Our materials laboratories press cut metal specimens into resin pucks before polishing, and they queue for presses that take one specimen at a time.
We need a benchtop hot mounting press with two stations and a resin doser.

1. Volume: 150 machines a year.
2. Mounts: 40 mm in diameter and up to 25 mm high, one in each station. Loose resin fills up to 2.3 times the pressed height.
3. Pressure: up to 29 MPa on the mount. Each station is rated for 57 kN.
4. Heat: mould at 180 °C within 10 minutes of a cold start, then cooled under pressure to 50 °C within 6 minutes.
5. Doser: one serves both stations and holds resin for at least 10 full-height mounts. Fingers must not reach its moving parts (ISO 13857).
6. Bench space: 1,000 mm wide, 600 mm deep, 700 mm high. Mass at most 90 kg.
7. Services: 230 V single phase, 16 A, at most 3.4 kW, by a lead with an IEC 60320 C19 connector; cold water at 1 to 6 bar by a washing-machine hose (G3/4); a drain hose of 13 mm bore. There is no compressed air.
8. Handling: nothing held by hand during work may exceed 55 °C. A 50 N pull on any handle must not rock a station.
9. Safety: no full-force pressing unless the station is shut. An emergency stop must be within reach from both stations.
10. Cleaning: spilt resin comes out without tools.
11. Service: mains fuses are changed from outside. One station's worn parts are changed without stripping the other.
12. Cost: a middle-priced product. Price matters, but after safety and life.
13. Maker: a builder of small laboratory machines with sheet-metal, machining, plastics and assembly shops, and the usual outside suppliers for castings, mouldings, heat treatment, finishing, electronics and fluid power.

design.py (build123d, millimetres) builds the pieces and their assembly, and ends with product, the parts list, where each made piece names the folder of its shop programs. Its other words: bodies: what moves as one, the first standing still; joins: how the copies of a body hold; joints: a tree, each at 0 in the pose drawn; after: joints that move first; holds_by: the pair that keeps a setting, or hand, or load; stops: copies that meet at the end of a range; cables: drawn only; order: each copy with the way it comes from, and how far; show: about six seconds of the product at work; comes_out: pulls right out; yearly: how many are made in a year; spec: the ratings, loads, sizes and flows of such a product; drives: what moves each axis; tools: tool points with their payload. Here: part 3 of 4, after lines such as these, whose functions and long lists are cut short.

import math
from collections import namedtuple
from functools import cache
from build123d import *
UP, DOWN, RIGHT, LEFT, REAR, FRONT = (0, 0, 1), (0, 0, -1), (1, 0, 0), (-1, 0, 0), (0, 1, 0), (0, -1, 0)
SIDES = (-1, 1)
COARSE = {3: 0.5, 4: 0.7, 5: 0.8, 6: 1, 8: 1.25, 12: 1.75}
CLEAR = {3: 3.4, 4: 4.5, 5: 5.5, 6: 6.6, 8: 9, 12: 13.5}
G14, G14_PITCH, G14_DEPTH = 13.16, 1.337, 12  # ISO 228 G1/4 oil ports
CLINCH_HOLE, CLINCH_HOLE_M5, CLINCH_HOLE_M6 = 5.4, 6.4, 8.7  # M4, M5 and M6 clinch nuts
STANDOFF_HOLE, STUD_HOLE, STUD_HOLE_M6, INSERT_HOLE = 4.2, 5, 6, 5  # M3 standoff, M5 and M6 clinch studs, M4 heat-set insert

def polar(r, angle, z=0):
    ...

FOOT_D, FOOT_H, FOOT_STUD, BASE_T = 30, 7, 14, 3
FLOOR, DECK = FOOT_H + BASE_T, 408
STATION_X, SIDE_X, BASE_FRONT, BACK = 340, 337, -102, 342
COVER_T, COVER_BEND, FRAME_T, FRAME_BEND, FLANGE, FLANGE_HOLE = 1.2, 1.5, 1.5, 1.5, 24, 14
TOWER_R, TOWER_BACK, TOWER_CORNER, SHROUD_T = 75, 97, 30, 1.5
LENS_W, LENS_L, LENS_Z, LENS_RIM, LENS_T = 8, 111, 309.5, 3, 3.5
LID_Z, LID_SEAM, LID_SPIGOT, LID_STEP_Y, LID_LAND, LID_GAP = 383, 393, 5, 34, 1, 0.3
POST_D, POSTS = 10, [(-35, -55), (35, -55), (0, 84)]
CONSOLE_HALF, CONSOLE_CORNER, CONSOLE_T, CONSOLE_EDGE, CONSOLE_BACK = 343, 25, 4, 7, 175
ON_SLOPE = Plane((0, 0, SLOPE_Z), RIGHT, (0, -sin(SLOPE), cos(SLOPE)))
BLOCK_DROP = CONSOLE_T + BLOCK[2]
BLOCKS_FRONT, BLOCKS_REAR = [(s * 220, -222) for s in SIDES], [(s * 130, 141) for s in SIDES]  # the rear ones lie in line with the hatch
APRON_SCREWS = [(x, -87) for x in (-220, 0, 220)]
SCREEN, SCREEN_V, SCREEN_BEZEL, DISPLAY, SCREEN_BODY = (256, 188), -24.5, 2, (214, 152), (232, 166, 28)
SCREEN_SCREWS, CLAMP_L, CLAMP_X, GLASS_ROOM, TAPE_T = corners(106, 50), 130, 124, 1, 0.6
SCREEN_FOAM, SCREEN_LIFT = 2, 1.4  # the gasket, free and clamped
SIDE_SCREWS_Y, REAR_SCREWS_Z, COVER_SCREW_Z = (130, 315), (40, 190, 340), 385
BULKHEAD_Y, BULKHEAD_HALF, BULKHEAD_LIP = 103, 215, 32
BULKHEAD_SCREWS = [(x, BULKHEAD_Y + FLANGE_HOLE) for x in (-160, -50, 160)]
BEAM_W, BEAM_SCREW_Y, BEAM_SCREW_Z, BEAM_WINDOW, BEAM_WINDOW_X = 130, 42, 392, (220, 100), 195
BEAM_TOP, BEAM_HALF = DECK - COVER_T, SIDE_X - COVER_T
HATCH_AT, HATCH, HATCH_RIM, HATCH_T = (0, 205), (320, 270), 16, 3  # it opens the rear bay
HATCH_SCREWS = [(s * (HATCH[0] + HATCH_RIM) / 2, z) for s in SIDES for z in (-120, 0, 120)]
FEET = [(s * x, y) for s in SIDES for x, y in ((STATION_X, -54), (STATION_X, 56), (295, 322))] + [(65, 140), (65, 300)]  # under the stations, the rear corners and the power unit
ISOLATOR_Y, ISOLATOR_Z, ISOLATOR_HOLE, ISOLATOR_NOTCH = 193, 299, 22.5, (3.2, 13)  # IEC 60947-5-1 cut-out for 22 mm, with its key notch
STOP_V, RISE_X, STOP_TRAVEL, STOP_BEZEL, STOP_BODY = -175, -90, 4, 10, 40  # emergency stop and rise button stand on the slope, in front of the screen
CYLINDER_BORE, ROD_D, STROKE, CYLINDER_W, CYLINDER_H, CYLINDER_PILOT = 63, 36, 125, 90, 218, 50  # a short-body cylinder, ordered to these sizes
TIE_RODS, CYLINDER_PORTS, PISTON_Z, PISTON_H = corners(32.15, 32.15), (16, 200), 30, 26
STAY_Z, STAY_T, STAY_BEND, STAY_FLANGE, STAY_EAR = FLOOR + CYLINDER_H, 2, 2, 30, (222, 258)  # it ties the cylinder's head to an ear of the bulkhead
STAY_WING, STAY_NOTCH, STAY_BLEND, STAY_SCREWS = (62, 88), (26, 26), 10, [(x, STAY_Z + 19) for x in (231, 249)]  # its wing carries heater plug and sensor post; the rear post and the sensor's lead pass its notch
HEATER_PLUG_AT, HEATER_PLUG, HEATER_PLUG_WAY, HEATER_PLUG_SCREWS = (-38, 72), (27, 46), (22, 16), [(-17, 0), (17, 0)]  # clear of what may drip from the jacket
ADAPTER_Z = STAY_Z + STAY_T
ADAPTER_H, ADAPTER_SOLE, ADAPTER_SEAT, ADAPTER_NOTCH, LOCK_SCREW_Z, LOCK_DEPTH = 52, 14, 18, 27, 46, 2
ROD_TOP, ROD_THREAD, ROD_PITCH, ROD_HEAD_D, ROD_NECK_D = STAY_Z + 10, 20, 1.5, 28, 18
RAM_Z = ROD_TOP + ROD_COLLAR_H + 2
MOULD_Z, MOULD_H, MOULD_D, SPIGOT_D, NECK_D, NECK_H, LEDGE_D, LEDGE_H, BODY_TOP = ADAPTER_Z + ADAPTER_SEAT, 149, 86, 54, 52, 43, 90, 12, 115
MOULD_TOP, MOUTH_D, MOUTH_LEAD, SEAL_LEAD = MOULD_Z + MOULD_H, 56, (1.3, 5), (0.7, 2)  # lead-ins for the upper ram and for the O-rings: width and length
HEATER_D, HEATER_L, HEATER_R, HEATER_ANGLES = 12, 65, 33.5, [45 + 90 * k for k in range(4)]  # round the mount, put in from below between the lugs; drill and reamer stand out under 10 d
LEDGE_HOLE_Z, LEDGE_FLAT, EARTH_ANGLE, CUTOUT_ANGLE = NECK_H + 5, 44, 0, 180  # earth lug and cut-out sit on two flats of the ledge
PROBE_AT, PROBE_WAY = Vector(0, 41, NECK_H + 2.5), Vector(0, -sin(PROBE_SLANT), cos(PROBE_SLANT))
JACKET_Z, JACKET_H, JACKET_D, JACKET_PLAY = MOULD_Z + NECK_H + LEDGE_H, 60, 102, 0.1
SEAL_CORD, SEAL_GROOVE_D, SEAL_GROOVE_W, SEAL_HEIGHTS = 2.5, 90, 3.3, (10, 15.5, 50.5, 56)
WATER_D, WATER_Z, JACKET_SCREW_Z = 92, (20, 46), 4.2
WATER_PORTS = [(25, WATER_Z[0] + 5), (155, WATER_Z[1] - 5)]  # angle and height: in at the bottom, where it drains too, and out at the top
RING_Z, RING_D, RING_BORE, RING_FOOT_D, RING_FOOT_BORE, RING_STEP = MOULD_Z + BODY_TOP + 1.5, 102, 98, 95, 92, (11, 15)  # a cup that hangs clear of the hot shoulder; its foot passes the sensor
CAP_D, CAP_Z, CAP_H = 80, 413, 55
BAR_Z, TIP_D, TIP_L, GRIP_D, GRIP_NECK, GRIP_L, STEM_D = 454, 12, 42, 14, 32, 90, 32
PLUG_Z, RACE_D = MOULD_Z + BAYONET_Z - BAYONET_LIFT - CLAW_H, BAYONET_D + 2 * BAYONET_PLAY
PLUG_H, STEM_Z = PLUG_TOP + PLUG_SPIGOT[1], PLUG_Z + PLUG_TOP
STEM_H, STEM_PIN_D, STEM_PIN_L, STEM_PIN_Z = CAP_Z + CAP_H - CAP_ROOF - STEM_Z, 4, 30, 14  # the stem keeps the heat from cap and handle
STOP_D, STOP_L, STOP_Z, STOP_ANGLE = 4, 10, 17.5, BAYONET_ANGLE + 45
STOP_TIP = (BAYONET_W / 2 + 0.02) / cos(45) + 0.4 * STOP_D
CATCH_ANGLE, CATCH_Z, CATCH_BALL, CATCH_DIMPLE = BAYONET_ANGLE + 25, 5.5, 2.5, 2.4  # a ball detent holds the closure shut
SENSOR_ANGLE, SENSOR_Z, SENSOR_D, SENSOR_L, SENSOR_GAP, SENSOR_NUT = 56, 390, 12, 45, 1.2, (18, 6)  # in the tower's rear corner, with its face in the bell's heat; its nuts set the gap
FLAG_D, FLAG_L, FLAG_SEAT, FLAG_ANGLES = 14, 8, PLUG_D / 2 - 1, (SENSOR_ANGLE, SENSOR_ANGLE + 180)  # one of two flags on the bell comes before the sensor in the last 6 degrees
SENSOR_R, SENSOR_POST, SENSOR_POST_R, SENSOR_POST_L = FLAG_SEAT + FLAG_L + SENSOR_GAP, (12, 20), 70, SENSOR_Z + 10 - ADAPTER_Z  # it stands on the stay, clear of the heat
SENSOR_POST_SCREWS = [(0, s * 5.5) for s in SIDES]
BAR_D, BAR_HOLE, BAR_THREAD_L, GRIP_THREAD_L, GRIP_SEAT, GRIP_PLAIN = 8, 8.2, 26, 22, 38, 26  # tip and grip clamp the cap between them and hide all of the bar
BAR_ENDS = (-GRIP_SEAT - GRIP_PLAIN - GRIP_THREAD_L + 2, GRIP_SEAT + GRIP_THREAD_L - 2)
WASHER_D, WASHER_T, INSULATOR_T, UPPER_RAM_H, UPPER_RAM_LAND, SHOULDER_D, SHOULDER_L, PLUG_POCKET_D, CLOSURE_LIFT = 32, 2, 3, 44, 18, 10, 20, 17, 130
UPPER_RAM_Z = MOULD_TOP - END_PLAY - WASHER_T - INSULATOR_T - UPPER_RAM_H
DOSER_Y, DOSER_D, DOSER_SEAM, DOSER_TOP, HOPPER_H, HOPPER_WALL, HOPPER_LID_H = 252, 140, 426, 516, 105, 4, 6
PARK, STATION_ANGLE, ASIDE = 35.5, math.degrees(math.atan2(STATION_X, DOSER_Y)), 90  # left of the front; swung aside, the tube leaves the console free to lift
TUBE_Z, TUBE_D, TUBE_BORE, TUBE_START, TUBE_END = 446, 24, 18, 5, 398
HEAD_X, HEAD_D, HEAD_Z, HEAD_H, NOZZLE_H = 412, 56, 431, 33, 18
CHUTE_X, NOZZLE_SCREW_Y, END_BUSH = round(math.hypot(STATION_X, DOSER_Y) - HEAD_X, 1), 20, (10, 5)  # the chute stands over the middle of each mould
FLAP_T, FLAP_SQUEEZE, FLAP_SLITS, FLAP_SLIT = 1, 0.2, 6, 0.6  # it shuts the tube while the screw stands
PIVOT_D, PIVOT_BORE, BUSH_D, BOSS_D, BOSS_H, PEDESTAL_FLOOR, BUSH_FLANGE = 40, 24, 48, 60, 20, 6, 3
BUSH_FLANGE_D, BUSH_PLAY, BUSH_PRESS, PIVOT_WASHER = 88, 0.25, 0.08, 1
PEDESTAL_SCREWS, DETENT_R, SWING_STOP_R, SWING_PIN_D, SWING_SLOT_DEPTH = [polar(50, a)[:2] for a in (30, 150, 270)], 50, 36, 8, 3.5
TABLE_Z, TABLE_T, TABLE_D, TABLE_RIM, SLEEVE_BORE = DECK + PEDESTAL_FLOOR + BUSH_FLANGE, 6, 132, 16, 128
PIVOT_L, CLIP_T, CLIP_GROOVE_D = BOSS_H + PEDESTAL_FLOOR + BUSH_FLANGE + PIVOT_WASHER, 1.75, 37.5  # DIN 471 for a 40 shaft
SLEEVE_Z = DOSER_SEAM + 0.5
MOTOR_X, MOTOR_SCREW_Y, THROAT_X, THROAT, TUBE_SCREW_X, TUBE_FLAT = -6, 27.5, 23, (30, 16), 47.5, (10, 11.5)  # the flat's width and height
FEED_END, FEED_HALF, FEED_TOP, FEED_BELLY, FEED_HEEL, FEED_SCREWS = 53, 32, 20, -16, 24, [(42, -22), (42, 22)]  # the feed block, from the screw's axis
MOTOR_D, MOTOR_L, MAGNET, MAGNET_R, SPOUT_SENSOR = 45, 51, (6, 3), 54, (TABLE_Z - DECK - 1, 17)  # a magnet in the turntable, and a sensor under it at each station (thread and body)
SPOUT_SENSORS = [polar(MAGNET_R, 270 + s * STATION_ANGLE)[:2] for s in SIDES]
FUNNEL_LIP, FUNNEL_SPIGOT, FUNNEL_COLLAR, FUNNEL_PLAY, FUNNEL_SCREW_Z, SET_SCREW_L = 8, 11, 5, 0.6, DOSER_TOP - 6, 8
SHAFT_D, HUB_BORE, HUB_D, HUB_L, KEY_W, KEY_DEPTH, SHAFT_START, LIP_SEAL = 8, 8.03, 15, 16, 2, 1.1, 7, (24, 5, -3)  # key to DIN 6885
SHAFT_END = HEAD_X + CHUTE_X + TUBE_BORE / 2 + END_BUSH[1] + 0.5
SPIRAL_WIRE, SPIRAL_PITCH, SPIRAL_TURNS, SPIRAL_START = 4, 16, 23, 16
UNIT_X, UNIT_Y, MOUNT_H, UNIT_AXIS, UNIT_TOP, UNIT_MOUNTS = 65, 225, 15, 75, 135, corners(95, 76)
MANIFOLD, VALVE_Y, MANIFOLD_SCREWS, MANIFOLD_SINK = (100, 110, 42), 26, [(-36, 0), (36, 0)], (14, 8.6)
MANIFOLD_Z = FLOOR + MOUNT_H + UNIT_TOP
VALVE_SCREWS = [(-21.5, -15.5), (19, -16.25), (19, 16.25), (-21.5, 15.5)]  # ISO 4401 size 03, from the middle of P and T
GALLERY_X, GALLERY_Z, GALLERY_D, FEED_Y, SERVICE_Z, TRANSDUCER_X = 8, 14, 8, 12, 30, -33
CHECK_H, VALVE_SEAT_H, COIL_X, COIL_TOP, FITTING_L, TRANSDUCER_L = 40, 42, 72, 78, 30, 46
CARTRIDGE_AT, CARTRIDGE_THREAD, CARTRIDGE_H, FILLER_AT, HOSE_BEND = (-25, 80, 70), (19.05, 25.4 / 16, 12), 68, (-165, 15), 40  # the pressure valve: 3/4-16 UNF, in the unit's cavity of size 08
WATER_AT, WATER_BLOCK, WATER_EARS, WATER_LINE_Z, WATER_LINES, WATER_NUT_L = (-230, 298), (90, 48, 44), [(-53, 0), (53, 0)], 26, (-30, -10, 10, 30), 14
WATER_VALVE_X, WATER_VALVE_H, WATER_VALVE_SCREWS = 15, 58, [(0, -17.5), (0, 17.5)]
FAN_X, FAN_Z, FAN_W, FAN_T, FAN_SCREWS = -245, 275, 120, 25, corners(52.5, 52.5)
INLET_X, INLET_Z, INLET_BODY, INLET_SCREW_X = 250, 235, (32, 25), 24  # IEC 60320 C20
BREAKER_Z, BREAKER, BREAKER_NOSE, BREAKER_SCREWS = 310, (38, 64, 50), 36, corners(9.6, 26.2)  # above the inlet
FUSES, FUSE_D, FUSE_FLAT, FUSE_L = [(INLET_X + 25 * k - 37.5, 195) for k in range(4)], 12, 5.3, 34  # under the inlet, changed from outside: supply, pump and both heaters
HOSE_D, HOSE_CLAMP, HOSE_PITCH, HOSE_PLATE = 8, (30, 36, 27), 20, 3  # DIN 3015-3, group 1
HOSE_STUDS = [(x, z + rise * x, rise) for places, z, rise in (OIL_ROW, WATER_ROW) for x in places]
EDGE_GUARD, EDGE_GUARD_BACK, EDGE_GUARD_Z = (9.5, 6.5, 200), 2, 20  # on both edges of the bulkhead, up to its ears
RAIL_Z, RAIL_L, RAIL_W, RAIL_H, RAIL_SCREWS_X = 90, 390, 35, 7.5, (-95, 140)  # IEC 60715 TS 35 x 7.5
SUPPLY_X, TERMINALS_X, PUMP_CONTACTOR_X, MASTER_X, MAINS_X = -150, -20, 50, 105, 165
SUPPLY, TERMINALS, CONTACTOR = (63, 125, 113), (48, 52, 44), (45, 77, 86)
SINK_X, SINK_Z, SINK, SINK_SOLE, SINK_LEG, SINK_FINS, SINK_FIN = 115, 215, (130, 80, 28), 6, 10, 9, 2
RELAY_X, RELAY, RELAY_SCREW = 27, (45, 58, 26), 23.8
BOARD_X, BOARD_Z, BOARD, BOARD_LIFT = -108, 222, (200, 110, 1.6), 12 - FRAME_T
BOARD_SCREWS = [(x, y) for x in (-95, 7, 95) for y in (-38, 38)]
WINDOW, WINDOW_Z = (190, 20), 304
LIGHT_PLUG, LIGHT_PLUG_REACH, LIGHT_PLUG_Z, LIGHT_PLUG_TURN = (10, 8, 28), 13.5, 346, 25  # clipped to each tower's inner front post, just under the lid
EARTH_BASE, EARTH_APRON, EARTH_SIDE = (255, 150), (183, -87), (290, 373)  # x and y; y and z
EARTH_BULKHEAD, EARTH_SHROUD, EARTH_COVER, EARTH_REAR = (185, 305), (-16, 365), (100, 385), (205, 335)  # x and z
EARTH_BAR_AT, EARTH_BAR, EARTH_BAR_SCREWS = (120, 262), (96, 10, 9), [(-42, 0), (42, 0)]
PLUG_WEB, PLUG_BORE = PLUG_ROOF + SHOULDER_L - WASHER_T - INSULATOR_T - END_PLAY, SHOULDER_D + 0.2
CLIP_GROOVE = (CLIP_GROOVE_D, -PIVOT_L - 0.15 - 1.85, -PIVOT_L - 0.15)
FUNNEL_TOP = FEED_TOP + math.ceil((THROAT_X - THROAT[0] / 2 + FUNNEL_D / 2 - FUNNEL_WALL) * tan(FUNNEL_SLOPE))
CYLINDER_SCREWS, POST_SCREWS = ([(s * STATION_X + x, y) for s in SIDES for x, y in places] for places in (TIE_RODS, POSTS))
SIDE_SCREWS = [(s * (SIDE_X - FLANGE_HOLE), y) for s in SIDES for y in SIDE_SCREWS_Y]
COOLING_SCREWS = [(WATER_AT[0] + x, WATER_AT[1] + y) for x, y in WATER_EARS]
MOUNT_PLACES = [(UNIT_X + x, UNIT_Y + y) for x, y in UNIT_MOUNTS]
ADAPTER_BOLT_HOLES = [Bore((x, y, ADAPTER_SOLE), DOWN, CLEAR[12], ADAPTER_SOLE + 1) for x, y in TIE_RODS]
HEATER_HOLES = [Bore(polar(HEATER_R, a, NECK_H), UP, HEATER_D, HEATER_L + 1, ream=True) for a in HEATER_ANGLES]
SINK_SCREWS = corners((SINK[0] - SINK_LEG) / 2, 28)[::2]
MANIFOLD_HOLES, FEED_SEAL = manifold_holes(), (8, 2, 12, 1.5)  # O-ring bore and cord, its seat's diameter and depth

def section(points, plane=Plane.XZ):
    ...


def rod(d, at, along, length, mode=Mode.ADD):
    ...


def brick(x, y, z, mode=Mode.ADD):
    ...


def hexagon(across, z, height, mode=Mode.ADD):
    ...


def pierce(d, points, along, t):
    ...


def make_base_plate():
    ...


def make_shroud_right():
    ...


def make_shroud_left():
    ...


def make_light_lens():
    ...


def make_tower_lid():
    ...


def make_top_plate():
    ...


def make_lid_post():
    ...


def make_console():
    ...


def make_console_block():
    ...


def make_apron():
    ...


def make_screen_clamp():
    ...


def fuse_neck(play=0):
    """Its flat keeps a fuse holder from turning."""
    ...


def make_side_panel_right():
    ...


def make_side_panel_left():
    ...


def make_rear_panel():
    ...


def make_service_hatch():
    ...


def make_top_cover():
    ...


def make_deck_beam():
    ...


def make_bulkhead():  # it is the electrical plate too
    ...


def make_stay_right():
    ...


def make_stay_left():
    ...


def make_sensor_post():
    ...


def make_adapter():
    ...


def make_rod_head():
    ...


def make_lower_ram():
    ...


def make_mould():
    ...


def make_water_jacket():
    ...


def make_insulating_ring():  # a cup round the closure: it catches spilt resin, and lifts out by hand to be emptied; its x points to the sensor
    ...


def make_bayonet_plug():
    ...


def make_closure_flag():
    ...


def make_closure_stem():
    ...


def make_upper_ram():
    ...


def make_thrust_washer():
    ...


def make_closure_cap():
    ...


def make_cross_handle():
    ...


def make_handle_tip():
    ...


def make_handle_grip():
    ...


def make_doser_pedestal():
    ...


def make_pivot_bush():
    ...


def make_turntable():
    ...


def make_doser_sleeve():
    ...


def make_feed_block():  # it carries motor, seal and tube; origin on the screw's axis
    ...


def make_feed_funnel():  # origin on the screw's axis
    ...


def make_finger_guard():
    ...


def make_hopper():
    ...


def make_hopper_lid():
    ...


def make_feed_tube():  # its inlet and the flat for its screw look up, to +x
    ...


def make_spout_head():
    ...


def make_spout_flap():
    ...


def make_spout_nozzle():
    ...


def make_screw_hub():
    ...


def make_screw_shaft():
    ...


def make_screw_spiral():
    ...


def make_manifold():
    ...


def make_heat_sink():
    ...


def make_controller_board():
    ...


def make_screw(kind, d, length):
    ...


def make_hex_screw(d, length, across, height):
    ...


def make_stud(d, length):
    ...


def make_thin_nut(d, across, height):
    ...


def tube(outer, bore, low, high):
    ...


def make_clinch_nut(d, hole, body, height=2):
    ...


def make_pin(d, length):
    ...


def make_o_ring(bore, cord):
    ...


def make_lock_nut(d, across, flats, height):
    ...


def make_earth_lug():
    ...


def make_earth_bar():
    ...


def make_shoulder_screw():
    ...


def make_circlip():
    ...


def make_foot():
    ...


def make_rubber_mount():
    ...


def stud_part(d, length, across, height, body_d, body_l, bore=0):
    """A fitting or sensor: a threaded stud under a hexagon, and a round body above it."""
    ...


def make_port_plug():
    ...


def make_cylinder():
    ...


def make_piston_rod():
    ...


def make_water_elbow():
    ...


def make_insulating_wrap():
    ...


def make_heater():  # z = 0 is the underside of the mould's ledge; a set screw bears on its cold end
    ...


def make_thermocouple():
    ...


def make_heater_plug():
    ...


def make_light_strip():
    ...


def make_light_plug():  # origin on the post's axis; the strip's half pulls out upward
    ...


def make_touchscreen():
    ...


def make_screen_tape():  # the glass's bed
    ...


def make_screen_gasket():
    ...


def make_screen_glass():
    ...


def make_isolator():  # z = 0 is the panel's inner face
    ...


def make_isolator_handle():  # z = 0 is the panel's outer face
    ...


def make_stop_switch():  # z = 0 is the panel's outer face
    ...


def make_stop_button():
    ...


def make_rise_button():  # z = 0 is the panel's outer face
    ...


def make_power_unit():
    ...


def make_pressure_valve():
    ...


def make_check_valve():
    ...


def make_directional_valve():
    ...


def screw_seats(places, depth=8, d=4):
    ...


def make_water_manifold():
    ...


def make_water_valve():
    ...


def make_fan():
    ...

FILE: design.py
def make_fan_guard():
    with BuildPart() as part:
        with BuildSketch():
            for r in range(57, 10, -8):
                Circle(r + 1)
                Circle(r - 1, mode=Mode.SUBTRACT)
            for a in (45, 135):
                Rectangle(2 * math.hypot(*FAN_SCREWS[0]), 2, rotation=a)
            with Locations(*FAN_SCREWS):
                Circle(4.5)
                Circle(CLEAR[4] / 2, mode=Mode.SUBTRACT)
        extrude(amount=1.8)
    return part.part


def make_mains_inlet():
    with BuildPart() as part:
        with BuildSketch():
            RectangleRounded(2 * INLET_SCREW_X + 12, INLET_BODY[1] + 9, 5)
        extrude(amount=3)
        with BuildSketch():
            RectangleRounded(*INLET_BODY, 2)
        extrude(amount=-56)
        brick((-14, 14), (-10, 10), (-14, 3), Mode.SUBTRACT)
        for x, y in ((-6.5, -4), (6.5, -4), (0, 4)):
            brick((x - 2.5, x + 2.5), (y - 1, y + 1), (-14, -1))
        pierce(CLEAR[4], [(s * INLET_SCREW_X, 0, 0) for s in SIDES], UP, 3)
    return part.part


def make_breaker():  # z = 0 is the panel's inner face
    with BuildPart() as part:
        Box(*BREAKER, align=(Align.CENTER, Align.CENTER, Align.MIN))
        with BuildSketch():
            RectangleRounded(BREAKER[0], BREAKER_NOSE, 1)
        extrude(amount=-3)
        brick((-15, 15), (3, 10), (-16, -3))  # lever
        screw_seats(BREAKER_SCREWS, 6, 3)
    return part.part


def make_fuse_holder():  # z = 0 is the panel's inner face
    with BuildPart() as part:
        extrude(Pos(0, 0, -COVER_T) * fuse_neck(), 12, UP)
        rod(2 * FUSE_FLAT, (0, 0, 0), UP, FUSE_L)
        rod(15, (0, 0, -COVER_T), DOWN, 2)
        rod(13, (0, 0, -COVER_T), DOWN, 11)  # cap
    return part.part


def make_hose_clamp():
    length, width, height = HOSE_CLAMP
    with BuildPart() as part:
        Box(*HOSE_CLAMP, align=(Align.CENTER, Align.CENTER, Align.MIN))
        Box(length, width - 2, height + HOSE_PLATE, align=(Align.CENTER, Align.CENTER, Align.MIN))
        pierce(HOSE_D, [(-length / 2, s * HOSE_PITCH / 2, height / 2) for s in SIDES], RIGHT, length)
        pierce(CLEAR[6], [(0, 0, 0)], UP, height + HOSE_PLATE)
    return part.part


def make_edge_guard():  # origin on the sheet's edge
    depth, width, length = EDGE_GUARD
    with BuildPart() as part:
        with BuildSketch() as profile:
            with Locations((EDGE_GUARD_BACK, 0)):
                Rectangle(depth, width, align=(Align.MAX, Align.CENTER))
            fillet(profile.vertices().group_by(Axis.X)[-1], 2.5)
            Rectangle(depth, FRAME_T, align=(Align.MAX, Align.CENTER), mode=Mode.SUBTRACT)
        extrude(amount=length)
    return part.part


def make_din_rail():
    half = RAIL_W / 2
    with BuildPart() as part:
        extrude(section([(-half, 7.5), (-half, 6.5), (-13.5, 6.5), (-13.5, 0), (13.5, 0), (13.5, 6.5), (half, 6.5), (half, 7.5), (12.5, 7.5), (12.5, 1), (-12.5, 1), (-12.5, 7.5)], Plane.YZ), RAIL_L / 2, both=True)
        pierce(CLEAR[4], [(x, 0, 0) for x in RAIL_SCREWS_X], UP, 1)
    return part.part


def rail_unit(size, nose):
    """A unit whose two sprung catches snap behind the rail's flanges; its terminals lie on the shoulders beside its nose."""
    (w, h, depth), half = size, RAIL_W / 2
    with BuildPart() as part:
        brick((-w / 2, w / 2), (-h / 2, h / 2), (4.5, RAIL_H + 0.7 * depth))
        brick((-w / 2, w / 2), (-nose * h / 2, nose * h / 2), (RAIL_H, RAIL_H + depth))
        brick((-w, w), (-half - 3, half + 3), (0, RAIL_H), Mode.SUBTRACT)
        for s in SIDES:
            brick((-w, w), sorted((s * (half - 1), s * (half + 3))), (RAIL_H, RAIL_H + 12), Mode.SUBTRACT)
            catch = [(half, RAIL_H + 12), (half, 6.5), (half - 0.6, 6.5), (half - 0.6, 6), (half + 0.3, 4.5), (half + 1.2, 4.5), (half + 1.2, RAIL_H + 12)]
            extrude(section([(s * y, z) for y, z in catch], Plane.YZ), w / 2, both=True)
    return part.part


def make_relay():
    with BuildPart() as part:
        brick((-RELAY[0] / 2, RELAY[0] / 2), (-RELAY[1] / 2, RELAY[1] / 2), (0, RELAY[2]))
        for s in SIDES:
            brick((-6, 6), (s * RELAY[1] / 2 - 11, s * RELAY[1] / 2 + 11), (4, RELAY[2]), Mode.SUBTRACT)
        pierce(CLEAR[4], [(0, s * RELAY_SCREW, 0) for s in SIDES], UP, 4)
    return part.part


def make_grommet():
    with BuildPart() as part:
        for grow, low, high in ((10, -1.5, 0), (4, 0, FRAME_T), (10, FRAME_T, FRAME_T + 1.5)):
            with BuildSketch(Plane.XY.offset(low)):
                SlotOverall(WINDOW[0] + grow, WINDOW[1] + grow)
                SlotOverall(*WINDOW, mode=Mode.SUBTRACT)
            extrude(amount=high - low)
    return part.part


def make_gearmotor():
    with BuildPart() as part:
        bore, pilot, r = SHAFT_D / 2 + 0.03, LIP_SEAL[0] / 2 - 0.15, MOTOR_D / 2
        revolve(section([(0, -MOTOR_L), (r - 1, -MOTOR_L), (r - 1, -27), (r, -27), (r, 0), (pilot, 0), (pilot, 2), (bore, 2), (bore, -14), (0, -14)]), Axis.Z)
        with BuildSketch():
            SlotOverall(2 * MOTOR_SCREW_Y + 10, 14, rotation=90)
            Circle(r - 2, mode=Mode.SUBTRACT)
        extrude(amount=-3)
        pierce(CLEAR[4], [(0, s * MOTOR_SCREW_Y, 0) for s in SIDES], DOWN, 3)
    return part.part


def make_gearmotor_shaft():
    with BuildPart() as part:
        rod(SHAFT_D, (0, 0, -14), UP, 13.5 + SHAFT_START - MOTOR_X)
        brick((0, SHAFT_D / 2 + 0.9), (-KEY_W / 2 + 0.02, KEY_W / 2 - 0.02), (3.5, 11.5))
    return part.part


def make_ball_plunger(d, length, ball):  # z = 0 is the face that it runs on; its ball, which springs 0.5 or more into a dimple, is drawn pressed in
    with BuildPart() as part:
        rod(d, (0, 0, -0.3), DOWN, length)
        with Locations((0, 0, -ball / 2)):
            Sphere(ball / 2)
        hexagon(d / 2, -0.3 - length, d / 2, Mode.SUBTRACT)
    return part.part


# ---- Places
def at(point, along=UP, x=None):
    return Plane(point, x_dir=x, z_dir=along).location


def each(frames, *places):
    return [frame * place for frame in frames for place in places]


STATIONS = [Pos(s * STATION_X, 0, 0) for s in SIDES]
CYLINDERS = [Pos(s * STATION_X, 0, FLOOR) * Rot(0, 0, 90 - 90 * s) for s in SIDES]  # ports face inboard
ADAPTERS, MOULDS, JACKETS = (each(STATIONS, Pos(0, 0, z)) for z in (ADAPTER_Z, MOULD_Z, JACKET_Z))
PLUGS, RINGS = each(STATIONS, Pos(0, 0, PLUG_Z)), each(STATIONS, Pos(0, 0, RING_Z) * Rot(0, 0, SENSOR_ANGLE))
HEATER_PLUGS, SENSOR_POSTS = each(STATIONS, Pos(*HEATER_PLUG_AT, ADAPTER_Z)), each(STATIONS, Rot(0, 0, SENSOR_ANGLE) * Pos(SENSOR_POST_R, 0, ADAPTER_Z))
LIGHT_PLUGS = [Pos(s * (STATION_X + POSTS[0][0]), POSTS[0][1], LIGHT_PLUG_Z) * Rot(0, 0, s * (90 - LIGHT_PLUG_TURN) - 90) for s in SIDES]
HOSE_CLAMPS = [at((x, BULKHEAD_Y + FRAME_T, z), REAR, (1, 0, rise)) for x, z, rise in HOSE_STUDS]
WATER_ON = Pos(*WATER_AT, FLOOR)
WATER_VALVES = [WATER_ON * Pos(s * WATER_VALVE_X, 0, WATER_BLOCK[2]) for s in SIDES]
LENSES = each(STATIONS, at((0, SHROUD_T + 0.35 + LENS_T / 2 - TOWER_R, LENS_Z), FRONT, UP))
SCREEN_AT = ON_SLOPE.location * Pos(0, SCREEN_V, SCREEN_LIFT)
BLOCKS = [ON_SLOPE.location * Pos(x, v, -BLOCK_DROP) for x, v in BLOCKS_FRONT + BLOCKS_REAR]
PLATE = at((0, BULKHEAD_Y, 0), FRONT, RIGHT)  # the bulkhead's front face; its y is the height
REAR_IN, REAR_OUT = at((0, BACK, 0), FRONT, RIGHT), BACK + COVER_T
UNIT, MANIFOLD_AT = Pos(UNIT_X, UNIT_Y, FLOOR + MOUNT_H), Pos(UNIT_X, UNIT_Y, MANIFOLD_Z)
VALVES = [MANIFOLD_AT * Pos(0, -s * VALVE_Y, MANIFOLD[2]) for s in SIDES]  # the rear one works the left station
SINK_AT, BOARD_AT = PLATE * Pos(SINK_X, SINK_Z, 0), PLATE * Pos(BOARD_X, BOARD_Z, BOARD_LIFT)
RELAYS = [SINK_AT * Pos(s * RELAY_X, 0, SINK[2]) for s in SIDES]
FAN_AT, BREAKER_AT, HATCH_ON = REAR_IN * Pos(FAN_X, FAN_Z, 0), REAR_IN * Pos(INLET_X, BREAKER_Z, 0), REAR_IN * Pos(*HATCH_AT, 0)
SWITCH_AT = at((SIDE_X, ISOLATOR_Y, ISOLATOR_Z), RIGHT, REAR)
STOP_AT, RISE_AT = (ON_SLOPE.location * Pos(x, STOP_V, 0) for x in (0, RISE_X))
PEDESTAL_AT = Pos(0, DOSER_Y, DECK)
DOSER = Pos(0, DOSER_Y, 0) * Rot(0, 0, -90 - PARK)
FEED = DOSER * at((0, 0, TUBE_Z), RIGHT, UP)  # its z runs along the feed screw
FLIP = Rot(180, 0, 0)
EARTH_BAR_ON = PLATE * Pos(*EARTH_BAR_AT, -FRAME_T) * FLIP
Earth = namedtuple("Earth", "at along tail t")  # the lug's seat, the stud's way, the lug's way, the sheet's thickness
EARTHS = {
    "Bulkhead-1": Earth((EARTH_BULKHEAD[0], BULKHEAD_Y + FRAME_T, EARTH_BULKHEAD[1]), REAR, DOWN, FRAME_T),
    "Base plate-1": Earth((*EARTH_BASE, FLOOR), UP, LEFT, BASE_T),
    "Apron-1": Earth((*EARTH_APRON, FLOOR + COVER_T), UP, REAR, COVER_T),
    **{f"Shroud {hand}-1": Earth((s * (STATION_X + EARTH_SHROUD[0]), TOWER_BACK - SHROUD_T, EARTH_SHROUD[1]), FRONT, DOWN, SHROUD_T) for s, hand in zip(SIDES, ("left", "right"))},
    **{f"Side panel {hand}-1": Earth((s * BEAM_HALF, *EARTH_SIDE), (-s, 0, 0), FRONT, COVER_T) for s, hand in zip(SIDES, ("left", "right"))},
    "Top cover-1": Earth((EARTH_COVER[0], BACK, EARTH_COVER[1]), FRONT, RIGHT, COVER_T),
    "Rear panel-1": Earth((EARTH_REAR[0], BACK, EARTH_REAR[1]), FRONT, DOWN, COVER_T),
}
LUGS = {cover: at(earth.at, earth.along, Vector(earth.along).cross(Vector(earth.tail))) for cover, earth in EARTHS.items()}


def under_base(places):
    return [at((x, y, FOOT_H), DOWN) for x, y in places]


def round_about(r, angle, z):
    """On that radius, facing outward."""
    return at(polar(r, angle, z), polar(1, angle), polar(1, angle + 90))


def spot(frame, *point):
    return tuple((frame * Pos(*point)).position)


if __name__ == "__main__":
    m4_short, m4, m4_long, clinch, insert = *(make_screw("ISO7380", 4, length) for length in (6, 8, 10)), make_clinch_nut(4, CLINCH_HOLE, 7.9), tube(INSERT_HOLE, 4, -6, 0)
    cylinder, piston, rod_head, lower_ram, adapter, mould, jacket = make_cylinder(), make_piston_rod(), make_rod_head(), make_lower_ram(), make_adapter(), make_mould(), make_water_jacket()
    jacket_seal, heater, elbow, wrap, ring, heater_plug = make_o_ring(MOULD_D - 1, SEAL_CORD), make_heater(), make_water_elbow(), make_insulating_wrap(), make_insulating_ring(), make_heater_plug()
    probe, cutout, sensor, stop_pin = make_thermocouple(), stud_part(4, 6, 11, 3, 13, 12), make_stud(SENSOR_D, SENSOR_L), make_pin(STOP_D, STOP_L)
    sensor_post, sensor_nut, flag, light_plug, m5_sunk = make_sensor_post(), make_thin_nut(SENSOR_D, *SENSOR_NUT), make_closure_flag(), make_light_plug(), make_screw("ISO10642", 5, 12)
    hose_clamp, edge_guard, fuse_holder, fuse_nut = make_hose_clamp(), make_edge_guard(), make_fuse_holder(), make_thin_nut(FUSE_D, 14, 3)
    stem, insulator, catch = make_closure_stem(), tube(WASHER_D, PLUG_BORE, 0, INSULATOR_T), make_ball_plunger(4, 9, CATCH_BALL)
    m5, panel_nut, spout_sensor = make_screw("ISO7380", 5, 8), tube(32, 22, 0, 3), stud_part(5, SPOUT_SENSOR[0], 7, 4, 5, SPOUT_SENSOR[1])
    fitting, transducer, port_plug = stud_part(G14, 10, 19, 9, 15, FITTING_L, 5), stud_part(G14, 10, 19, 9, 20, TRANSDUCER_L), make_port_plug()
    plug, upper_ram, washer, shoulder_screw, cap, handle, grip = make_bayonet_plug(), make_upper_ram(), make_thrust_washer(), make_shoulder_screw(), make_closure_cap(), make_cross_handle(), make_handle_grip()
    lid, top_plate, post, lens, strip, block, clamp = make_tower_lid(), make_top_plate(), make_lid_post(), make_light_lens(), make_light_strip(), make_console_block(), make_screen_clamp()
    foot, mount, feed_seal, check, valve, water_valve = make_foot(), make_rubber_mount(), make_o_ring(*FEED_SEAL[:2]), make_check_valve(), make_directional_valve(), make_water_valve()
    contactor, relay, standoff = rail_unit(CONTACTOR, 0.55), make_relay(), tube(STANDOFF_HOLE, 3, 0, BOARD_LIFT + FRAME_T)
    tip, foot_nut, beam_nut = make_handle_tip(), make_lock_nut(8, 13, 6.8, 9.2), make_clinch_nut(5, CLINCH_HOLE_M5, 8.7)
    mount_nut, terminals, set_screw = make_clinch_nut(6, CLINCH_HOLE_M6, 11, 4), rail_unit(TERMINALS, 0.5), make_screw("ISO4026", 5, SET_SCREW_L)
    earth_stud, earth_lug, earth_nut = make_stud(STUD_HOLE, 12), make_earth_lug(), make_lock_nut(5, 8, 4.7, 6.2)
    rear_places = [(s * (SIDE_X - FLANGE_HOLE), z) for s in SIDES for z in (*REAR_SCREWS_Z, COVER_SCREW_Z)]
    stay_places = [(s * x, z) for s in SIDES for x, z in STAY_SCREWS]
    inlet_places = [(INLET_X + s * INLET_SCREW_X, INLET_Z) for s in SIDES]
    assembly = Compound(children=[
        Pos(0, 0, FOOT_H) * make_base_plate(),  # Base plate-1
        *[Pos(x, y, FOOT_H) * foot for x, y in FEET],  # Foot
        *[Pos(x, y, FLOOR) * foot_nut for x, y in FEET],  # Foot nut
        *[p * cylinder for p in CYLINDERS],  # Cylinder
        *[p * Pos(0, 0, PISTON_Z) * piston for p in CYLINDERS],  # Piston rod
        *[p * make_screw("ISO7380", 8, 16) for p in under_base(CYLINDER_SCREWS)],  # Cylinder screw
        *[p * fitting for p in each(CYLINDERS, *(at((-CYLINDER_W / 2, 0, z), LEFT) for z in CYLINDER_PORTS))],  # Oil fitting
        *[p * Pos(0, 0, ROD_TOP) * rod_head for p in STATIONS],  # Rod head
        *[p * Pos(0, 0, RAM_Z) * lower_ram for p in STATIONS],  # Lower ram
        STATIONS[0] * make_stay_left(),  # Stay left-1
        STATIONS[1] * make_stay_right(),  # Stay right-1
        *[at((x, BULKHEAD_Y + FRAME_T, z), REAR) * beam_nut for x, z in stay_places],  # Stay nut
        *[at((x, BULKHEAD_Y - STAY_T, z), FRONT) * m5 for x, z in stay_places],  # Stay screw
        *[p * adapter for p in ADAPTERS],  # Adapter
        *[p * make_screw("ISO4762", 12, 35) for p in each(ADAPTERS, *(Pos(h.at) for h in ADAPTER_BOLT_HOLES))],  # Adapter bolt
        *[p * at((0, LOCK_DEPTH - NECK_D / 2 - 16, LOCK_SCREW_Z), FRONT) * make_screw("ISO4026", 6, 16) for p in ADAPTERS],  # Mould lock screw
        *[p * heater_plug for p in HEATER_PLUGS],  # Heater plug
        *[p * m4_long for p in each(HEATER_PLUGS, *(Pos(x, y, -STAY_T) * FLIP for x, y in HEATER_PLUG_SCREWS))],  # Heater plug screw
        *[p * mould for p in MOULDS],  # Mould
        *[p * heater for p in each(MOULDS, *(Pos(h.at) for h in HEATER_HOLES))],  # Heater
        *[p * make_screw("ISO4026", 4, 6) for p in each(MOULDS, *(round_about(HEATER_R + HEATER_D / 2 - 0.02 + 6, a, LEDGE_HOLE_Z) for a in HEATER_ANGLES))],  # Heater screw
        *[p * at(PROBE_AT, -PROBE_WAY, RIGHT) * probe for p in MOULDS],  # Thermocouple
        *[p * round_about(LEDGE_FLAT, CUTOUT_ANGLE, LEDGE_HOLE_Z) * cutout for p in MOULDS],  # Thermal cut-out
        *[p * sensor_post for p in SENSOR_POSTS],  # Sensor post
        *[p * make_screw("ISO7380", 4, 12) for p in each(SENSOR_POSTS, *(Pos(x, y, -STAY_T) * FLIP for x, y in SENSOR_POST_SCREWS))],  # Sensor post screw
        *[p * round_about(SENSOR_R, SENSOR_ANGLE, SENSOR_Z) * sensor for p in STATIONS],  # Closure sensor
        *[p * sensor_nut for p in each(SENSOR_POSTS, *(at((s * SENSOR_POST[0] / 2, 0, SENSOR_Z - ADAPTER_Z), (s, 0, 0), REAR) for s in SIDES))],  # Sensor nut
        *[p * jacket for p in JACKETS],  # Water jacket
        *[p * jacket_seal for p in each(JACKETS, *(Pos(0, 0, z) for z in SEAL_HEIGHTS))],  # Jacket O-ring
        *[p * at((0, -MOULD_D / 2 - 8, JACKET_SCREW_Z), FRONT) * make_screw("ISO4026", 4, 8) for p in JACKETS],  # Jacket screw
        *[p * elbow for p in each(JACKETS, *(round_about(JACKET_D / 2, a, z) for a, z in WATER_PORTS))],  # Water elbow
        *[p * wrap for p in JACKETS],  # Insulating wrap
        *[p * ring for p in RINGS],  # Insulating ring
        *[p * plug for p in PLUGS],  # Bayonet plug
        *[p * round_about(STOP_TIP, STOP_ANGLE, STOP_Z) * stop_pin for p in PLUGS],  # Closure stop pin

        *[p * round_about(MOUTH_D / 2, CATCH_ANGLE, CATCH_Z) * FLIP * catch for p in PLUGS],  # Closure detent
        *[p * flag for p in each(STATIONS, *(round_about(FLAG_SEAT, a, SENSOR_Z) for a in FLAG_ANGLES))],  # Closure flag
        *[p * m5_sunk for p in each(STATIONS, *(round_about(FLAG_SEAT + FLAG_L, a, SENSOR_Z) for a in FLAG_ANGLES))],  # Flag screw
        *[p * Pos(0, 0, STEM_Z) * stem for p in STATIONS],  # Closure stem
        *[p * at((0, -STEM_PIN_L / 2, STEM_Z + STEM_PIN_Z), REAR) * make_pin(STEM_PIN_D, STEM_PIN_L) for p in STATIONS],  # Stem pin
        *[p * Pos(0, 0, UPPER_RAM_Z + UPPER_RAM_H + INSULATOR_T) * washer for p in STATIONS],  # Thrust washer
        *[p * Pos(0, 0, UPPER_RAM_Z + UPPER_RAM_H) * insulator for p in STATIONS],  # Insulating washer
        *[p * Pos(0, 0, UPPER_RAM_Z) * upper_ram for p in STATIONS],  # Upper ram
        *[p * Pos(0, 0, PLUG_Z + PLUG_WEB) * shoulder_screw for p in STATIONS],  # Shoulder screw
        *[p * Pos(0, 0, CAP_Z) * cap for p in STATIONS],  # Closure cap
        *[p * at((0, 0, BAR_Z), RIGHT) * handle for p in STATIONS],  # Cross handle
        *[p * at((-GRIP_SEAT, 0, BAR_Z), LEFT) * grip for p in STATIONS],  # Handle grip
        *[p * at((GRIP_SEAT, 0, BAR_Z), RIGHT) * tip for p in STATIONS],  # Handle tip
        STATIONS[0] * make_shroud_left(),  # Shroud left-1
        STATIONS[1] * make_shroud_right(),  # Shroud right-1
        *[p * lens for p in LENSES],  # Light lens
        *[p * strip for p in LENSES],  # Light strip
        *[p * light_plug for p in LIGHT_PLUGS],  # Light plug
        *[p * post for p in each(STATIONS, *(Pos(x, y, FLOOR) for x, y in POSTS))],  # Lid post
        *[p * make_screw("ISO7380", 5, 12) for p in under_base(POST_SCREWS)],  # Post screw
        *[p * Pos(0, 0, LID_Z) * lid for p in STATIONS],  # Tower lid
        *[p * Pos(0, 0, LID_SEAM) * top_plate for p in STATIONS],  # Top plate
        *[p * make_screw("ISO10642", 5, 40) for p in each(STATIONS, *(Pos(x, y, DECK) for x, y in POSTS))],  # Lid screw
        Pos(0, 0, 0) * make_console(),  # Console-1
        *[p * block for p in BLOCKS],  # Console block
        *[p * FLIP * insert for p in BLOCKS],  # Console insert
        *[p * Pos(0, 0, -t) * FLIP * m4 for p, t in zip(BLOCKS, (COVER_T, COVER_T, FRAME_T, FRAME_T))],  # Console screw
        SCREEN_AT * make_touchscreen(),  # Touchscreen-1
        SCREEN_AT * make_screen_tape(),  # Screen tape-1
        SCREEN_AT * make_screen_glass(),  # Screen glass-1
        SCREEN_AT * make_screen_gasket(),  # Screen gasket-1
        *[SCREEN_AT * Pos(0, 0, -SCREEN_BODY[2]) * Rot(0, 0, a) * clamp for a in (180, 0)],  # Screen clamp
        *[SCREEN_AT * Pos(x, y, -SCREEN_BODY[2] - COVER_T) * FLIP * m4 for x, y in SCREEN_SCREWS],  # Screen screw
        Pos(0, 0, 0) * make_apron(),  # Apron-1
        *[Pos(x, y, FLOOR + COVER_T) * clinch for x, y in APRON_SCREWS],  # Apron nut
        *[p * make_hex_screw(4, 6, 7, 2.8) for p in under_base(APRON_SCREWS)],  # Apron screw
        Pos(-SIDE_X, 0, 0) * make_side_panel_left(),  # Side panel left-1
        Pos(SIDE_X, 0, 0) * make_side_panel_right(),  # Side panel right-1
        *[p * clinch for p in under_base(SIDE_SCREWS)],  # Side nut
        *[Pos(x, y, FLOOR + COVER_T) * m4 for x, y in SIDE_SCREWS],  # Side screw
        *[at((x, BACK - COVER_T, z), FRONT) * clinch for x, z in rear_places],  # Rear nut
        *[at((x, REAR_OUT, z), REAR) * m4_short for x, z in rear_places],  # Rear screw
        REAR_IN * Pos(0, 0, -COVER_T) * make_rear_panel(),  # Rear panel-1
        *[HATCH_ON * Pos(x, y, 0) * clinch for x, y in HATCH_SCREWS],  # Hatch nut
        HATCH_ON * Pos(0, 0, -COVER_T - HATCH_T) * make_service_hatch(),  # Service hatch-1
        *[HATCH_ON * Pos(x, y, -COVER_T - HATCH_T) * FLIP * m4 for x, y in HATCH_SCREWS],  # Hatch screw
        Pos(0, 0, 0) * make_top_cover(),  # Top cover-1
        Pos(0, DOSER_Y, 0) * make_deck_beam(),  # Deck beam-1
        *[at((s * (BEAM_HALF - FRAME_T), DOSER_Y + t * BEAM_SCREW_Y, BEAM_SCREW_Z), (-s, 0, 0)) * clinch for s in SIDES for t in SIDES],  # Beam nut
        *[at((x, DOSER_Y + y, BEAM_TOP - FRAME_T), DOWN) * beam_nut for x, y in PEDESTAL_SCREWS],  # Pedestal nut
        *[at((s * SIDE_X, DOSER_Y + t * BEAM_SCREW_Y, BEAM_SCREW_Z), (s, 0, 0)) * m4_short for s in SIDES for t in SIDES],  # Beam screw
        SWITCH_AT * Pos(0, 0, -COVER_T) * make_isolator(),  # Isolator-1
        SWITCH_AT * panel_nut,  # Isolator nut-1
        SWITCH_AT * make_isolator_handle(),  # Isolator handle-1
        STOP_AT * make_stop_switch(),  # Stop switch-1
        STOP_AT * make_stop_button(),  # Stop button-1
        RISE_AT * make_rise_button(),  # Rise button-1
        *[p * Pos(0, 0, -CONSOLE_T) * FLIP * panel_nut for p in (STOP_AT, RISE_AT)],  # Stop nut
        Pos(0, 0, 0) * make_bulkhead(),  # Bulkhead-1
        *[p * clinch for p in under_base(BULKHEAD_SCREWS)],  # Bulkhead nut
        *[PLATE * Pos(x, RAIL_Z, -FRAME_T) * FLIP * clinch for x in RAIL_SCREWS_X],  # Rail nut
        *[Pos(x, y, FLOOR + FRAME_T) * m4 for x, y in BULKHEAD_SCREWS],  # Bulkhead screw
        PLATE * Pos(BOARD_X, WINDOW_Z, -FRAME_T) * make_grommet(),  # Grommet-1
        *[Pos(s * BULKHEAD_HALF, BULKHEAD_Y + FRAME_T / 2, EDGE_GUARD_Z) * Rot(0, 0, 90 - 90 * s) * edge_guard for s in SIDES],  # Edge guard
        *[p * Pos(0, 0, -FRAME_T) * make_stud(STUD_HOLE_M6, 40) for p in HOSE_CLAMPS],  # Clamp stud
        *[p * hose_clamp for p in HOSE_CLAMPS],  # Hose clamp
        *[p * Pos(0, 0, HOSE_CLAMP[2] + HOSE_PLATE) * make_lock_nut(6, 10, 5.2, 7) for p in HOSE_CLAMPS],  # Clamp nut
        PLATE * Pos(0, RAIL_Z, 0) * make_din_rail(),  # DIN rail-1
        *[PLATE * Pos(x, RAIL_Z, 1) * m4_short for x in RAIL_SCREWS_X],  # Rail screw
        PLATE * Pos(SUPPLY_X, RAIL_Z, 0) * rail_unit(SUPPLY, 0.9),  # Power supply-1
        *[PLATE * Pos(x, RAIL_Z, 0) * terminals for x in (TERMINALS_X, MAINS_X)],  # Terminal strip
        *[PLATE * Pos(x, RAIL_Z, 0) * contactor for x in (PUMP_CONTACTOR_X, MASTER_X)],  # Contactor
        SINK_AT * make_heat_sink(),  # Heat sink-1
        *[SINK_AT * Pos(x, y, -FRAME_T) * FLIP * m4_long for x, y in SINK_SCREWS],  # Sink screw
        *[p * relay for p in RELAYS],  # Heater relay
        *[p * m4_long for p in each(RELAYS, *(Pos(0, s * RELAY_SCREW, 4) for s in SIDES))],  # Relay screw
        *[BOARD_AT * Pos(x, y, -BOARD_LIFT - FRAME_T) * standoff for x, y in BOARD_SCREWS],  # Board standoff
        BOARD_AT * make_controller_board(),  # Controller board-1
        *[BOARD_AT * Pos(x, y, BOARD[2]) * make_screw("ISO7380", 3, 6) for x, y in BOARD_SCREWS],  # Board screw
        *[LUGS[cover] * Pos(0, 0, -earth.t) * earth_stud for cover, earth in EARTHS.items()],  # Earth stud
        *[p * earth_lug for p in (*LUGS.values(), *each(MOULDS, round_about(LEDGE_FLAT, EARTH_ANGLE, LEDGE_HOLE_Z) * Rot(0, 0, 90)))],  # Earth lug
        *[p * round_about(LEDGE_FLAT + 1, EARTH_ANGLE, LEDGE_HOLE_Z) * m5 for p in MOULDS],  # Earth screw
        *[p * Pos(0, 0, 1) * earth_nut for p in LUGS.values()],  # Earth nut
        EARTH_BAR_ON * make_earth_bar(),  # Earth bar-1
        *[EARTH_BAR_ON * Pos(x, y, -FRAME_T) * FLIP * m4 for x, y in EARTH_BAR_SCREWS],  # Earth bar screw
        BREAKER_AT * make_breaker(),  # Breaker-1
        *[BREAKER_AT * Pos(x, y, -COVER_T) * FLIP * make_screw("ISO7380", 3, 6) for x, y in BREAKER_SCREWS],  # Breaker screw
        at((INLET_X, REAR_OUT, INLET_Z), REAR, LEFT) * make_mains_inlet(),  # Mains inlet-1
        *[at((x, BACK, z), FRONT) * clinch for x, z in inlet_places],  # Inlet nut
        *[at((x, REAR_OUT + 3, z), REAR) * m4 for x, z in inlet_places],  # Inlet screw
        *[REAR_IN * Pos(x, z, 0) * fuse_holder for x, z in FUSES],  # Fuse holder
        *[REAR_IN * Pos(x, z, 0) * fuse_nut for x, z in FUSES],  # Fuse nut
        *[p * mount_nut for p in under_base(MOUNT_PLACES)],  # Mount nut
        *[Pos(x, y, FLOOR) * mount for x, y in MOUNT_PLACES],  # Rubber mount
        UNIT * make_power_unit(),  # Power unit-1
        UNIT * Pos(CARTRIDGE_AT) * make_pressure_valve(),  # Pressure valve-1
        *[UNIT * Pos(x, y, 4) * make_screw("ISO4762", 6, 10) for x, y in UNIT_MOUNTS],  # Unit screw
        *[MANIFOLD_AT * Pos(s * GALLERY_X, s * FEED_Y, FEED_SEAL[3] / 2) * feed_seal for s in SIDES],  # Manifold O-ring
        MANIFOLD_AT * make_manifold(),  # Manifold-1
        *[MANIFOLD_AT * Pos(x, y, MANIFOLD[2] - MANIFOLD_SINK[1]) * make_screw("ISO4762", 8, 50) for x, y in MANIFOLD_SCREWS],  # Manifold screw
        *[MANIFOLD_AT * at((s * GALLERY_X, -s * MANIFOLD[1] / 2, GALLERY_Z), (0, -s, 0)) * port_plug for s in SIDES],  # Gallery plug
        *[MANIFOLD_AT * at((t * MANIFOLD[0] / 2, s * VALVE_Y, SERVICE_Z), (t, 0, 0)) * fitting for t in SIDES for s in SIDES],  # Oil fitting
        *[MANIFOLD_AT * at((TRANSDUCER_X, -s * MANIFOLD[1] / 2, SERVICE_Z), (0, -s, 0)) * transducer for s in SIDES],  # Pressure transducer
        *[p * check for p in VALVES],  # Check valve
        *[p * Pos(0, 0, CHECK_H) * valve for p in VALVES],  # Directional valve
        *[p * make_screw("ISO4762", 5, 90) for p in each(VALVES, *(Pos(x, y, CHECK_H + VALVE_SEAT_H) for x, y in VALVE_SCREWS))],  # Valve screw
        WATER_ON * make_water_manifold(),  # Water manifold-1
        *[p * water_valve for p in WATER_VALVES],  # Water valve
        *[p * m4_long for p in each(WATER_VALVES, *(Pos(x, y, 3) for x, y in WATER_VALVE_SCREWS))],  # Water valve screw
        *[p * clinch for p in under_base(COOLING_SCREWS)],  # Cooling nut
        *[Pos(x, y, FLOOR + 3) * m4_long for x, y in COOLING_SCREWS],  # Cooling screw
        FAN_AT * make_fan(),  # Fan-1
        *[FAN_AT * Pos(x, y, FAN_T) * make_lock_nut(4, 7, 3.2, 5) for x, y in FAN_SCREWS],  # Fan nut
        FAN_AT * Pos(0, 0, -COVER_T - 1.8) * make_fan_guard(),  # Fan guard-1
        *[FAN_AT * Pos(x, y, -COVER_T - 1.8) * FLIP * make_screw("ISO7380", 4, 35) for x, y in FAN_SCREWS],  # Fan screw
        PEDESTAL_AT * make_doser_pedestal(),  # Doser pedestal-1
        *[PEDESTAL_AT * Pos(x, y, PEDESTAL_FLOOR) * m5_sunk for x, y in PEDESTAL_SCREWS],  # Pedestal screw
        PEDESTAL_AT * Pos(0, 0, PEDESTAL_FLOOR) * make_pivot_bush(),  # Pivot bush-1
        PEDESTAL_AT * Pos(0, SWING_STOP_R, 0) * make_pin(SWING_PIN_D, 12),  # Swing stop pin-1
        Pos(0, DOSER_Y + DETENT_R, TABLE_Z) * make_ball_plunger(6, 14, 3.5),  # Ball plunger-1
        *[at((x, DOSER_Y + y, DECK), DOWN) * spout_sensor for x, y in SPOUT_SENSORS],  # Spout sensor
        DOSER * Pos(MAGNET_R, 0, TABLE_Z) * make_pin(*MAGNET),  # Magnet-1
        DOSER * Pos(0, 0, TABLE_Z) * make_turntable(),  # Turntable-1
        DOSER * Pos(0, 0, TABLE_Z + CLIP_GROOVE[1] + CLIP_T) * tube(BOSS_D, PIVOT_D + 0.1, 0, PIVOT_WASHER),  # Pivot washer-1
        DOSER * Pos(0, 0, TABLE_Z + CLIP_GROOVE[1]) * make_circlip(),  # Pivot circlip-1
        DOSER * Pos(0, 0, SLEEVE_Z) * make_doser_sleeve(),  # Doser sleeve-1
        DOSER * Pos(0, 0, TUBE_Z) * make_feed_funnel(),  # Feed funnel-1
        *[DOSER * at(polar(DOSER_D / 2, a, FUNNEL_SCREW_Z), polar(1, a)) * set_screw for a in (0, 180)],  # Funnel screw
        DOSER * Pos(0, 0, TUBE_Z) * make_feed_block(),  # Feed block-1
        *[DOSER * Pos(x, y, TABLE_Z) * FLIP * make_screw("ISO10642", 4, 12) for x, y in FEED_SCREWS],  # Feed block screw
        *[FEED * Pos(0, s * MOTOR_SCREW_Y, MOTOR_X - 3) * FLIP * make_screw("ISO4762", 4, 10) for s in SIDES],  # Motor screw
        FEED * Pos(0, 0, MOTOR_X) * make_gearmotor(),  # Gearmotor-1
        FEED * Pos(0, 0, MOTOR_X) * make_gearmotor_shaft(),  # Gearmotor shaft-1
        FEED * Pos(0, 0, LIP_SEAL[2]) * tube(LIP_SEAL[0], HUB_D, 0, LIP_SEAL[1]),  # Lip seal-1
        FEED * Pos(0, 0, MOTOR_X + 2.5) * make_screw_hub(),  # Screw hub-1
        FEED * Pos(0, 0, SHAFT_START) * make_screw_shaft(),  # Screw shaft-1
        FEED * Pos(0, 0, SPIRAL_START) * make_screw_spiral(),  # Screw spiral-1
        FEED * Pos(0, 0, TUBE_START) * make_feed_tube(),  # Feed tube-1
        DOSER * Pos(TUBE_SCREW_X, 0, TUBE_Z + TUBE_FLAT[1] + SET_SCREW_L) * set_screw,  # Tube screw-1
        DOSER * Pos(HEAD_X, 0, HEAD_Z) * make_spout_head(),  # Spout head-1
        FEED * Pos(0, 0, TUBE_END - FLAP_SQUEEZE) * make_spout_flap(),  # Spout flap-1
        FEED * Pos(0, 0, SHAFT_END + 0.2 - END_BUSH[1]) * tube(END_BUSH[0] + 0.06, SHAFT_D + 0.06, 0, END_BUSH[1]),  # End bush-1
        DOSER * Pos(HEAD_X, 0, HEAD_Z - NOZZLE_H) * make_spout_nozzle(),  # Spout nozzle-1
        *[DOSER * Pos(HEAD_X, s * NOZZLE_SCREW_Y, HEAD_Z - NOZZLE_H) * FLIP * make_screw("ISO10642", 4, 25) for s in SIDES],  # Nozzle screw
        DOSER * Pos(0, 0, TUBE_Z + FUNNEL_TOP) * make_finger_guard(),  # Finger guard-1
        DOSER * Pos(0, 0, DOSER_TOP) * make_hopper(),  # Hopper-1
        DOSER * Pos(0, 0, DOSER_TOP + HOPPER_H) * make_hopper_lid(),  # Hopper lid-1
    ])


# ---- The product
def made(name, material, finish, **more):
    return {name: {"folder": name.lower().replace(" ", "_"), "material": material, "finish": finish, **more}}


def bought(name, what, finish, material, grams, *threads, **more):
    return {name: {"bought": what, "finish": finish, "material": material, "grams": grams, **({"threads": list(threads)} if threads else {}), **more}}


def standard(what, *names, **more):
    return {name: {"bought": what, **more} for name in names}


def thread(male, d, start, along, length, pitch=None):
    return {"male": male, "d": d, "pitch": pitch or COARSE[d], "from": list(start), "to": list(Vector(start) + Vector(along) * length)}


def seats(places, d=4, z=0, along=UP, length=8):
    return [thread(False, d, (x, y, z), along, length) for x, y in places]


def stud(d, length, pitch=None):
    return thread(True, d, (0, 0, 0), DOWN, length, pitch)


WHITE, GREY, BLACK = "#eef1f8 paint", "#505359 paint", "#1b1b1e anodised aluminium"
ALUMINIUM, SHEET = "aluminium 6061-T6", "steel DC01"
CYLINDER_NAME = "short-body tie-rod hydraulic cylinder 63/36 x 125, 210 bar, with guide bands, PU seals and wiper, G1/4 ports, head and cap tapped"
MOTOR_NAME = "flat brushless gear motor 45 mm, 24 V 30 W, 47:1, with driver and Hall output"
SCREEN_NAME, ISOLATOR_NAME = "touchscreen module 10.4 inch, 24 V 8 W", "rotary mains isolator switch, 2 poles, 230 V 25 A"
STOP_NAME = "emergency stop switch 22 mm, latching, with positive-break contact, 24 V 3 A"
# Each station's 420 is bought quenched and tempered (QT800), and its adapter bolts are of class 12.9. The jacket's O-rings are of FKM type 4 (TFE/P), which bears steam at 230 C.
# Thread-locker goes on the rod heads, handles, set screws, flag screws, ball plungers, sensors, rubber mounts, and all screws of the doser and the power unit.
PIECES = {
    **made("Base plate", "mild steel S235", "#26272a paint"), **made("Bulkhead", "galvanised steel DX51D", "zinc steel"), **made("Deck beam", "galvanised steel DX51D", "zinc steel"),
    **made("Side panel left", SHEET, GREY), **made("Side panel right", SHEET, GREY), **made("Rear panel", SHEET, GREY), **made("Top cover", SHEET, WHITE), **made("Apron", SHEET, "#303136 paint"),
    **made("Console", "ABS V0", WHITE), **made("Console block", "ABS V0", "white plastic"), **made("Screen clamp", "galvanised steel DX51D", "zinc steel"),
    **made("Shroud left", "aluminium 5052-H32", WHITE), **made("Shroud right", "aluminium 5052-H32", WHITE), **made("Light lens", "acrylic", "#5db4ff plastic"),
    **made("Tower lid", ALUMINIUM, BLACK), **made("Top plate", ALUMINIUM, BLACK), **made("Lid post", ALUMINIUM, "aluminium"),
    **made("Adapter", "alloy steel 42CrMo4", "blackened steel"), **made("Rod head", "stainless steel 420", "stainless steel"), **made("Lower ram", "stainless steel 420", "stainless steel"),
    **made("Mould", "stainless steel 420", "stainless steel"), **made("Water jacket", "stainless steel 304", "stainless steel"),
    **made("Insulating ring", "PTFE", "white plastic"), **made("Stay left", "galvanised steel DX51D", "zinc steel"), **made("Stay right", "galvanised steel DX51D", "zinc steel"),
    **made("Bayonet plug", "alloy steel 42CrMo4", "blackened steel"), **made("Upper ram", "stainless steel 420", "stainless steel"), **made("Thrust washer", "phosphor bronze", "bronze"),
    **made("Closure cap", ALUMINIUM, BLACK), **made("Closure stem", "phenolic laminate", "black plastic"),
    **made("Cross handle", "steel C45", "blackened steel", threads=[thread(True, BAR_D, (0, 0, end), (0, 0, -s), BAR_THREAD_L) for s, end in zip(SIDES, BAR_ENDS)]),
    **made("Handle grip", "phenolic laminate", "black plastic", threads=[thread(False, BAR_D, (0, 0, GRIP_PLAIN), UP, GRIP_THREAD_L)]),
    **made("Handle tip", "phenolic laminate", "black plastic", threads=[thread(False, BAR_D, (0, 0, 0), UP, GRIP_THREAD_L)]),
    **made("Doser pedestal", ALUMINIUM, BLACK), **made("Pivot bush", "acetal (POM)", "white plastic"), **made("Turntable", ALUMINIUM, BLACK),
    **made("Doser sleeve", ALUMINIUM, BLACK), **made("Feed funnel", "PETG", "clear"), **made("Hopper", "acrylic", "frosted clear"), **made("Hopper lid", "acetal (POM)", "black plastic"),
    **made("Feed tube", ALUMINIUM, BLACK), **made("Spout head", ALUMINIUM, BLACK), **made("Spout nozzle", "acetal (POM)", "#2c2d31 plastic"),
    **made("Screw hub", "stainless steel 304", "stainless steel"), **made("Screw shaft", "stainless steel 304", "stainless steel"), **made("Screw spiral", "stainless steel 304", "stainless steel"),
    **made("Manifold", ALUMINIUM, "aluminium"), **made("Heat sink", "aluminium 6063-T6", "aluminium"), **made("Controller board", "FR4", "green"),
    **made("Feed block", ALUMINIUM, "aluminium"), **made("Service hatch", "ABS V0", "#505359 plastic"), **made("Spout flap", "silicone", "#d8d8d4 rubber"),
    **made("Sensor post", ALUMINIUM, "aluminium"), **made("Closure flag", "free-cutting steel 11SMnPb30", "blackened steel"), **made("Finger guard", "acrylic", "clear"),
    **bought("Cylinder", CYLINDER_NAME, "#23405e paint", "steel", 6100, *seats(TIE_RODS, 8, length=16), *seats(TIE_RODS, 12, CYLINDER_H, DOWN, 22),
             *(thread(False, G14, (-CYLINDER_W / 2, 0, z), RIGHT, G14_DEPTH, G14_PITCH) for z in CYLINDER_PORTS)),
    **bought("Piston rod", CYLINDER_NAME, "chrome", "steel", 2000, thread(False, ROD_THREAD, (0, 0, ROD_TOP - FLOOR - PISTON_Z), DOWN, 28, ROD_PITCH)),
    **bought("Power unit", "hydraulic power unit: motor 230 V 550 W with thermal protector, gear pump 0.7 ml, relief valve 207 bar, strainer, 1.4 l reservoir", "#3d4a57 paint", "aluminium", 9500, *seats(MANIFOLD_SCREWS, 8, UNIT_TOP, DOWN, 20),
             thread(False, CARTRIDGE_THREAD[0], CARTRIDGE_AT, DOWN, CARTRIDGE_THREAD[2] + 3, CARTRIDGE_THREAD[1])),
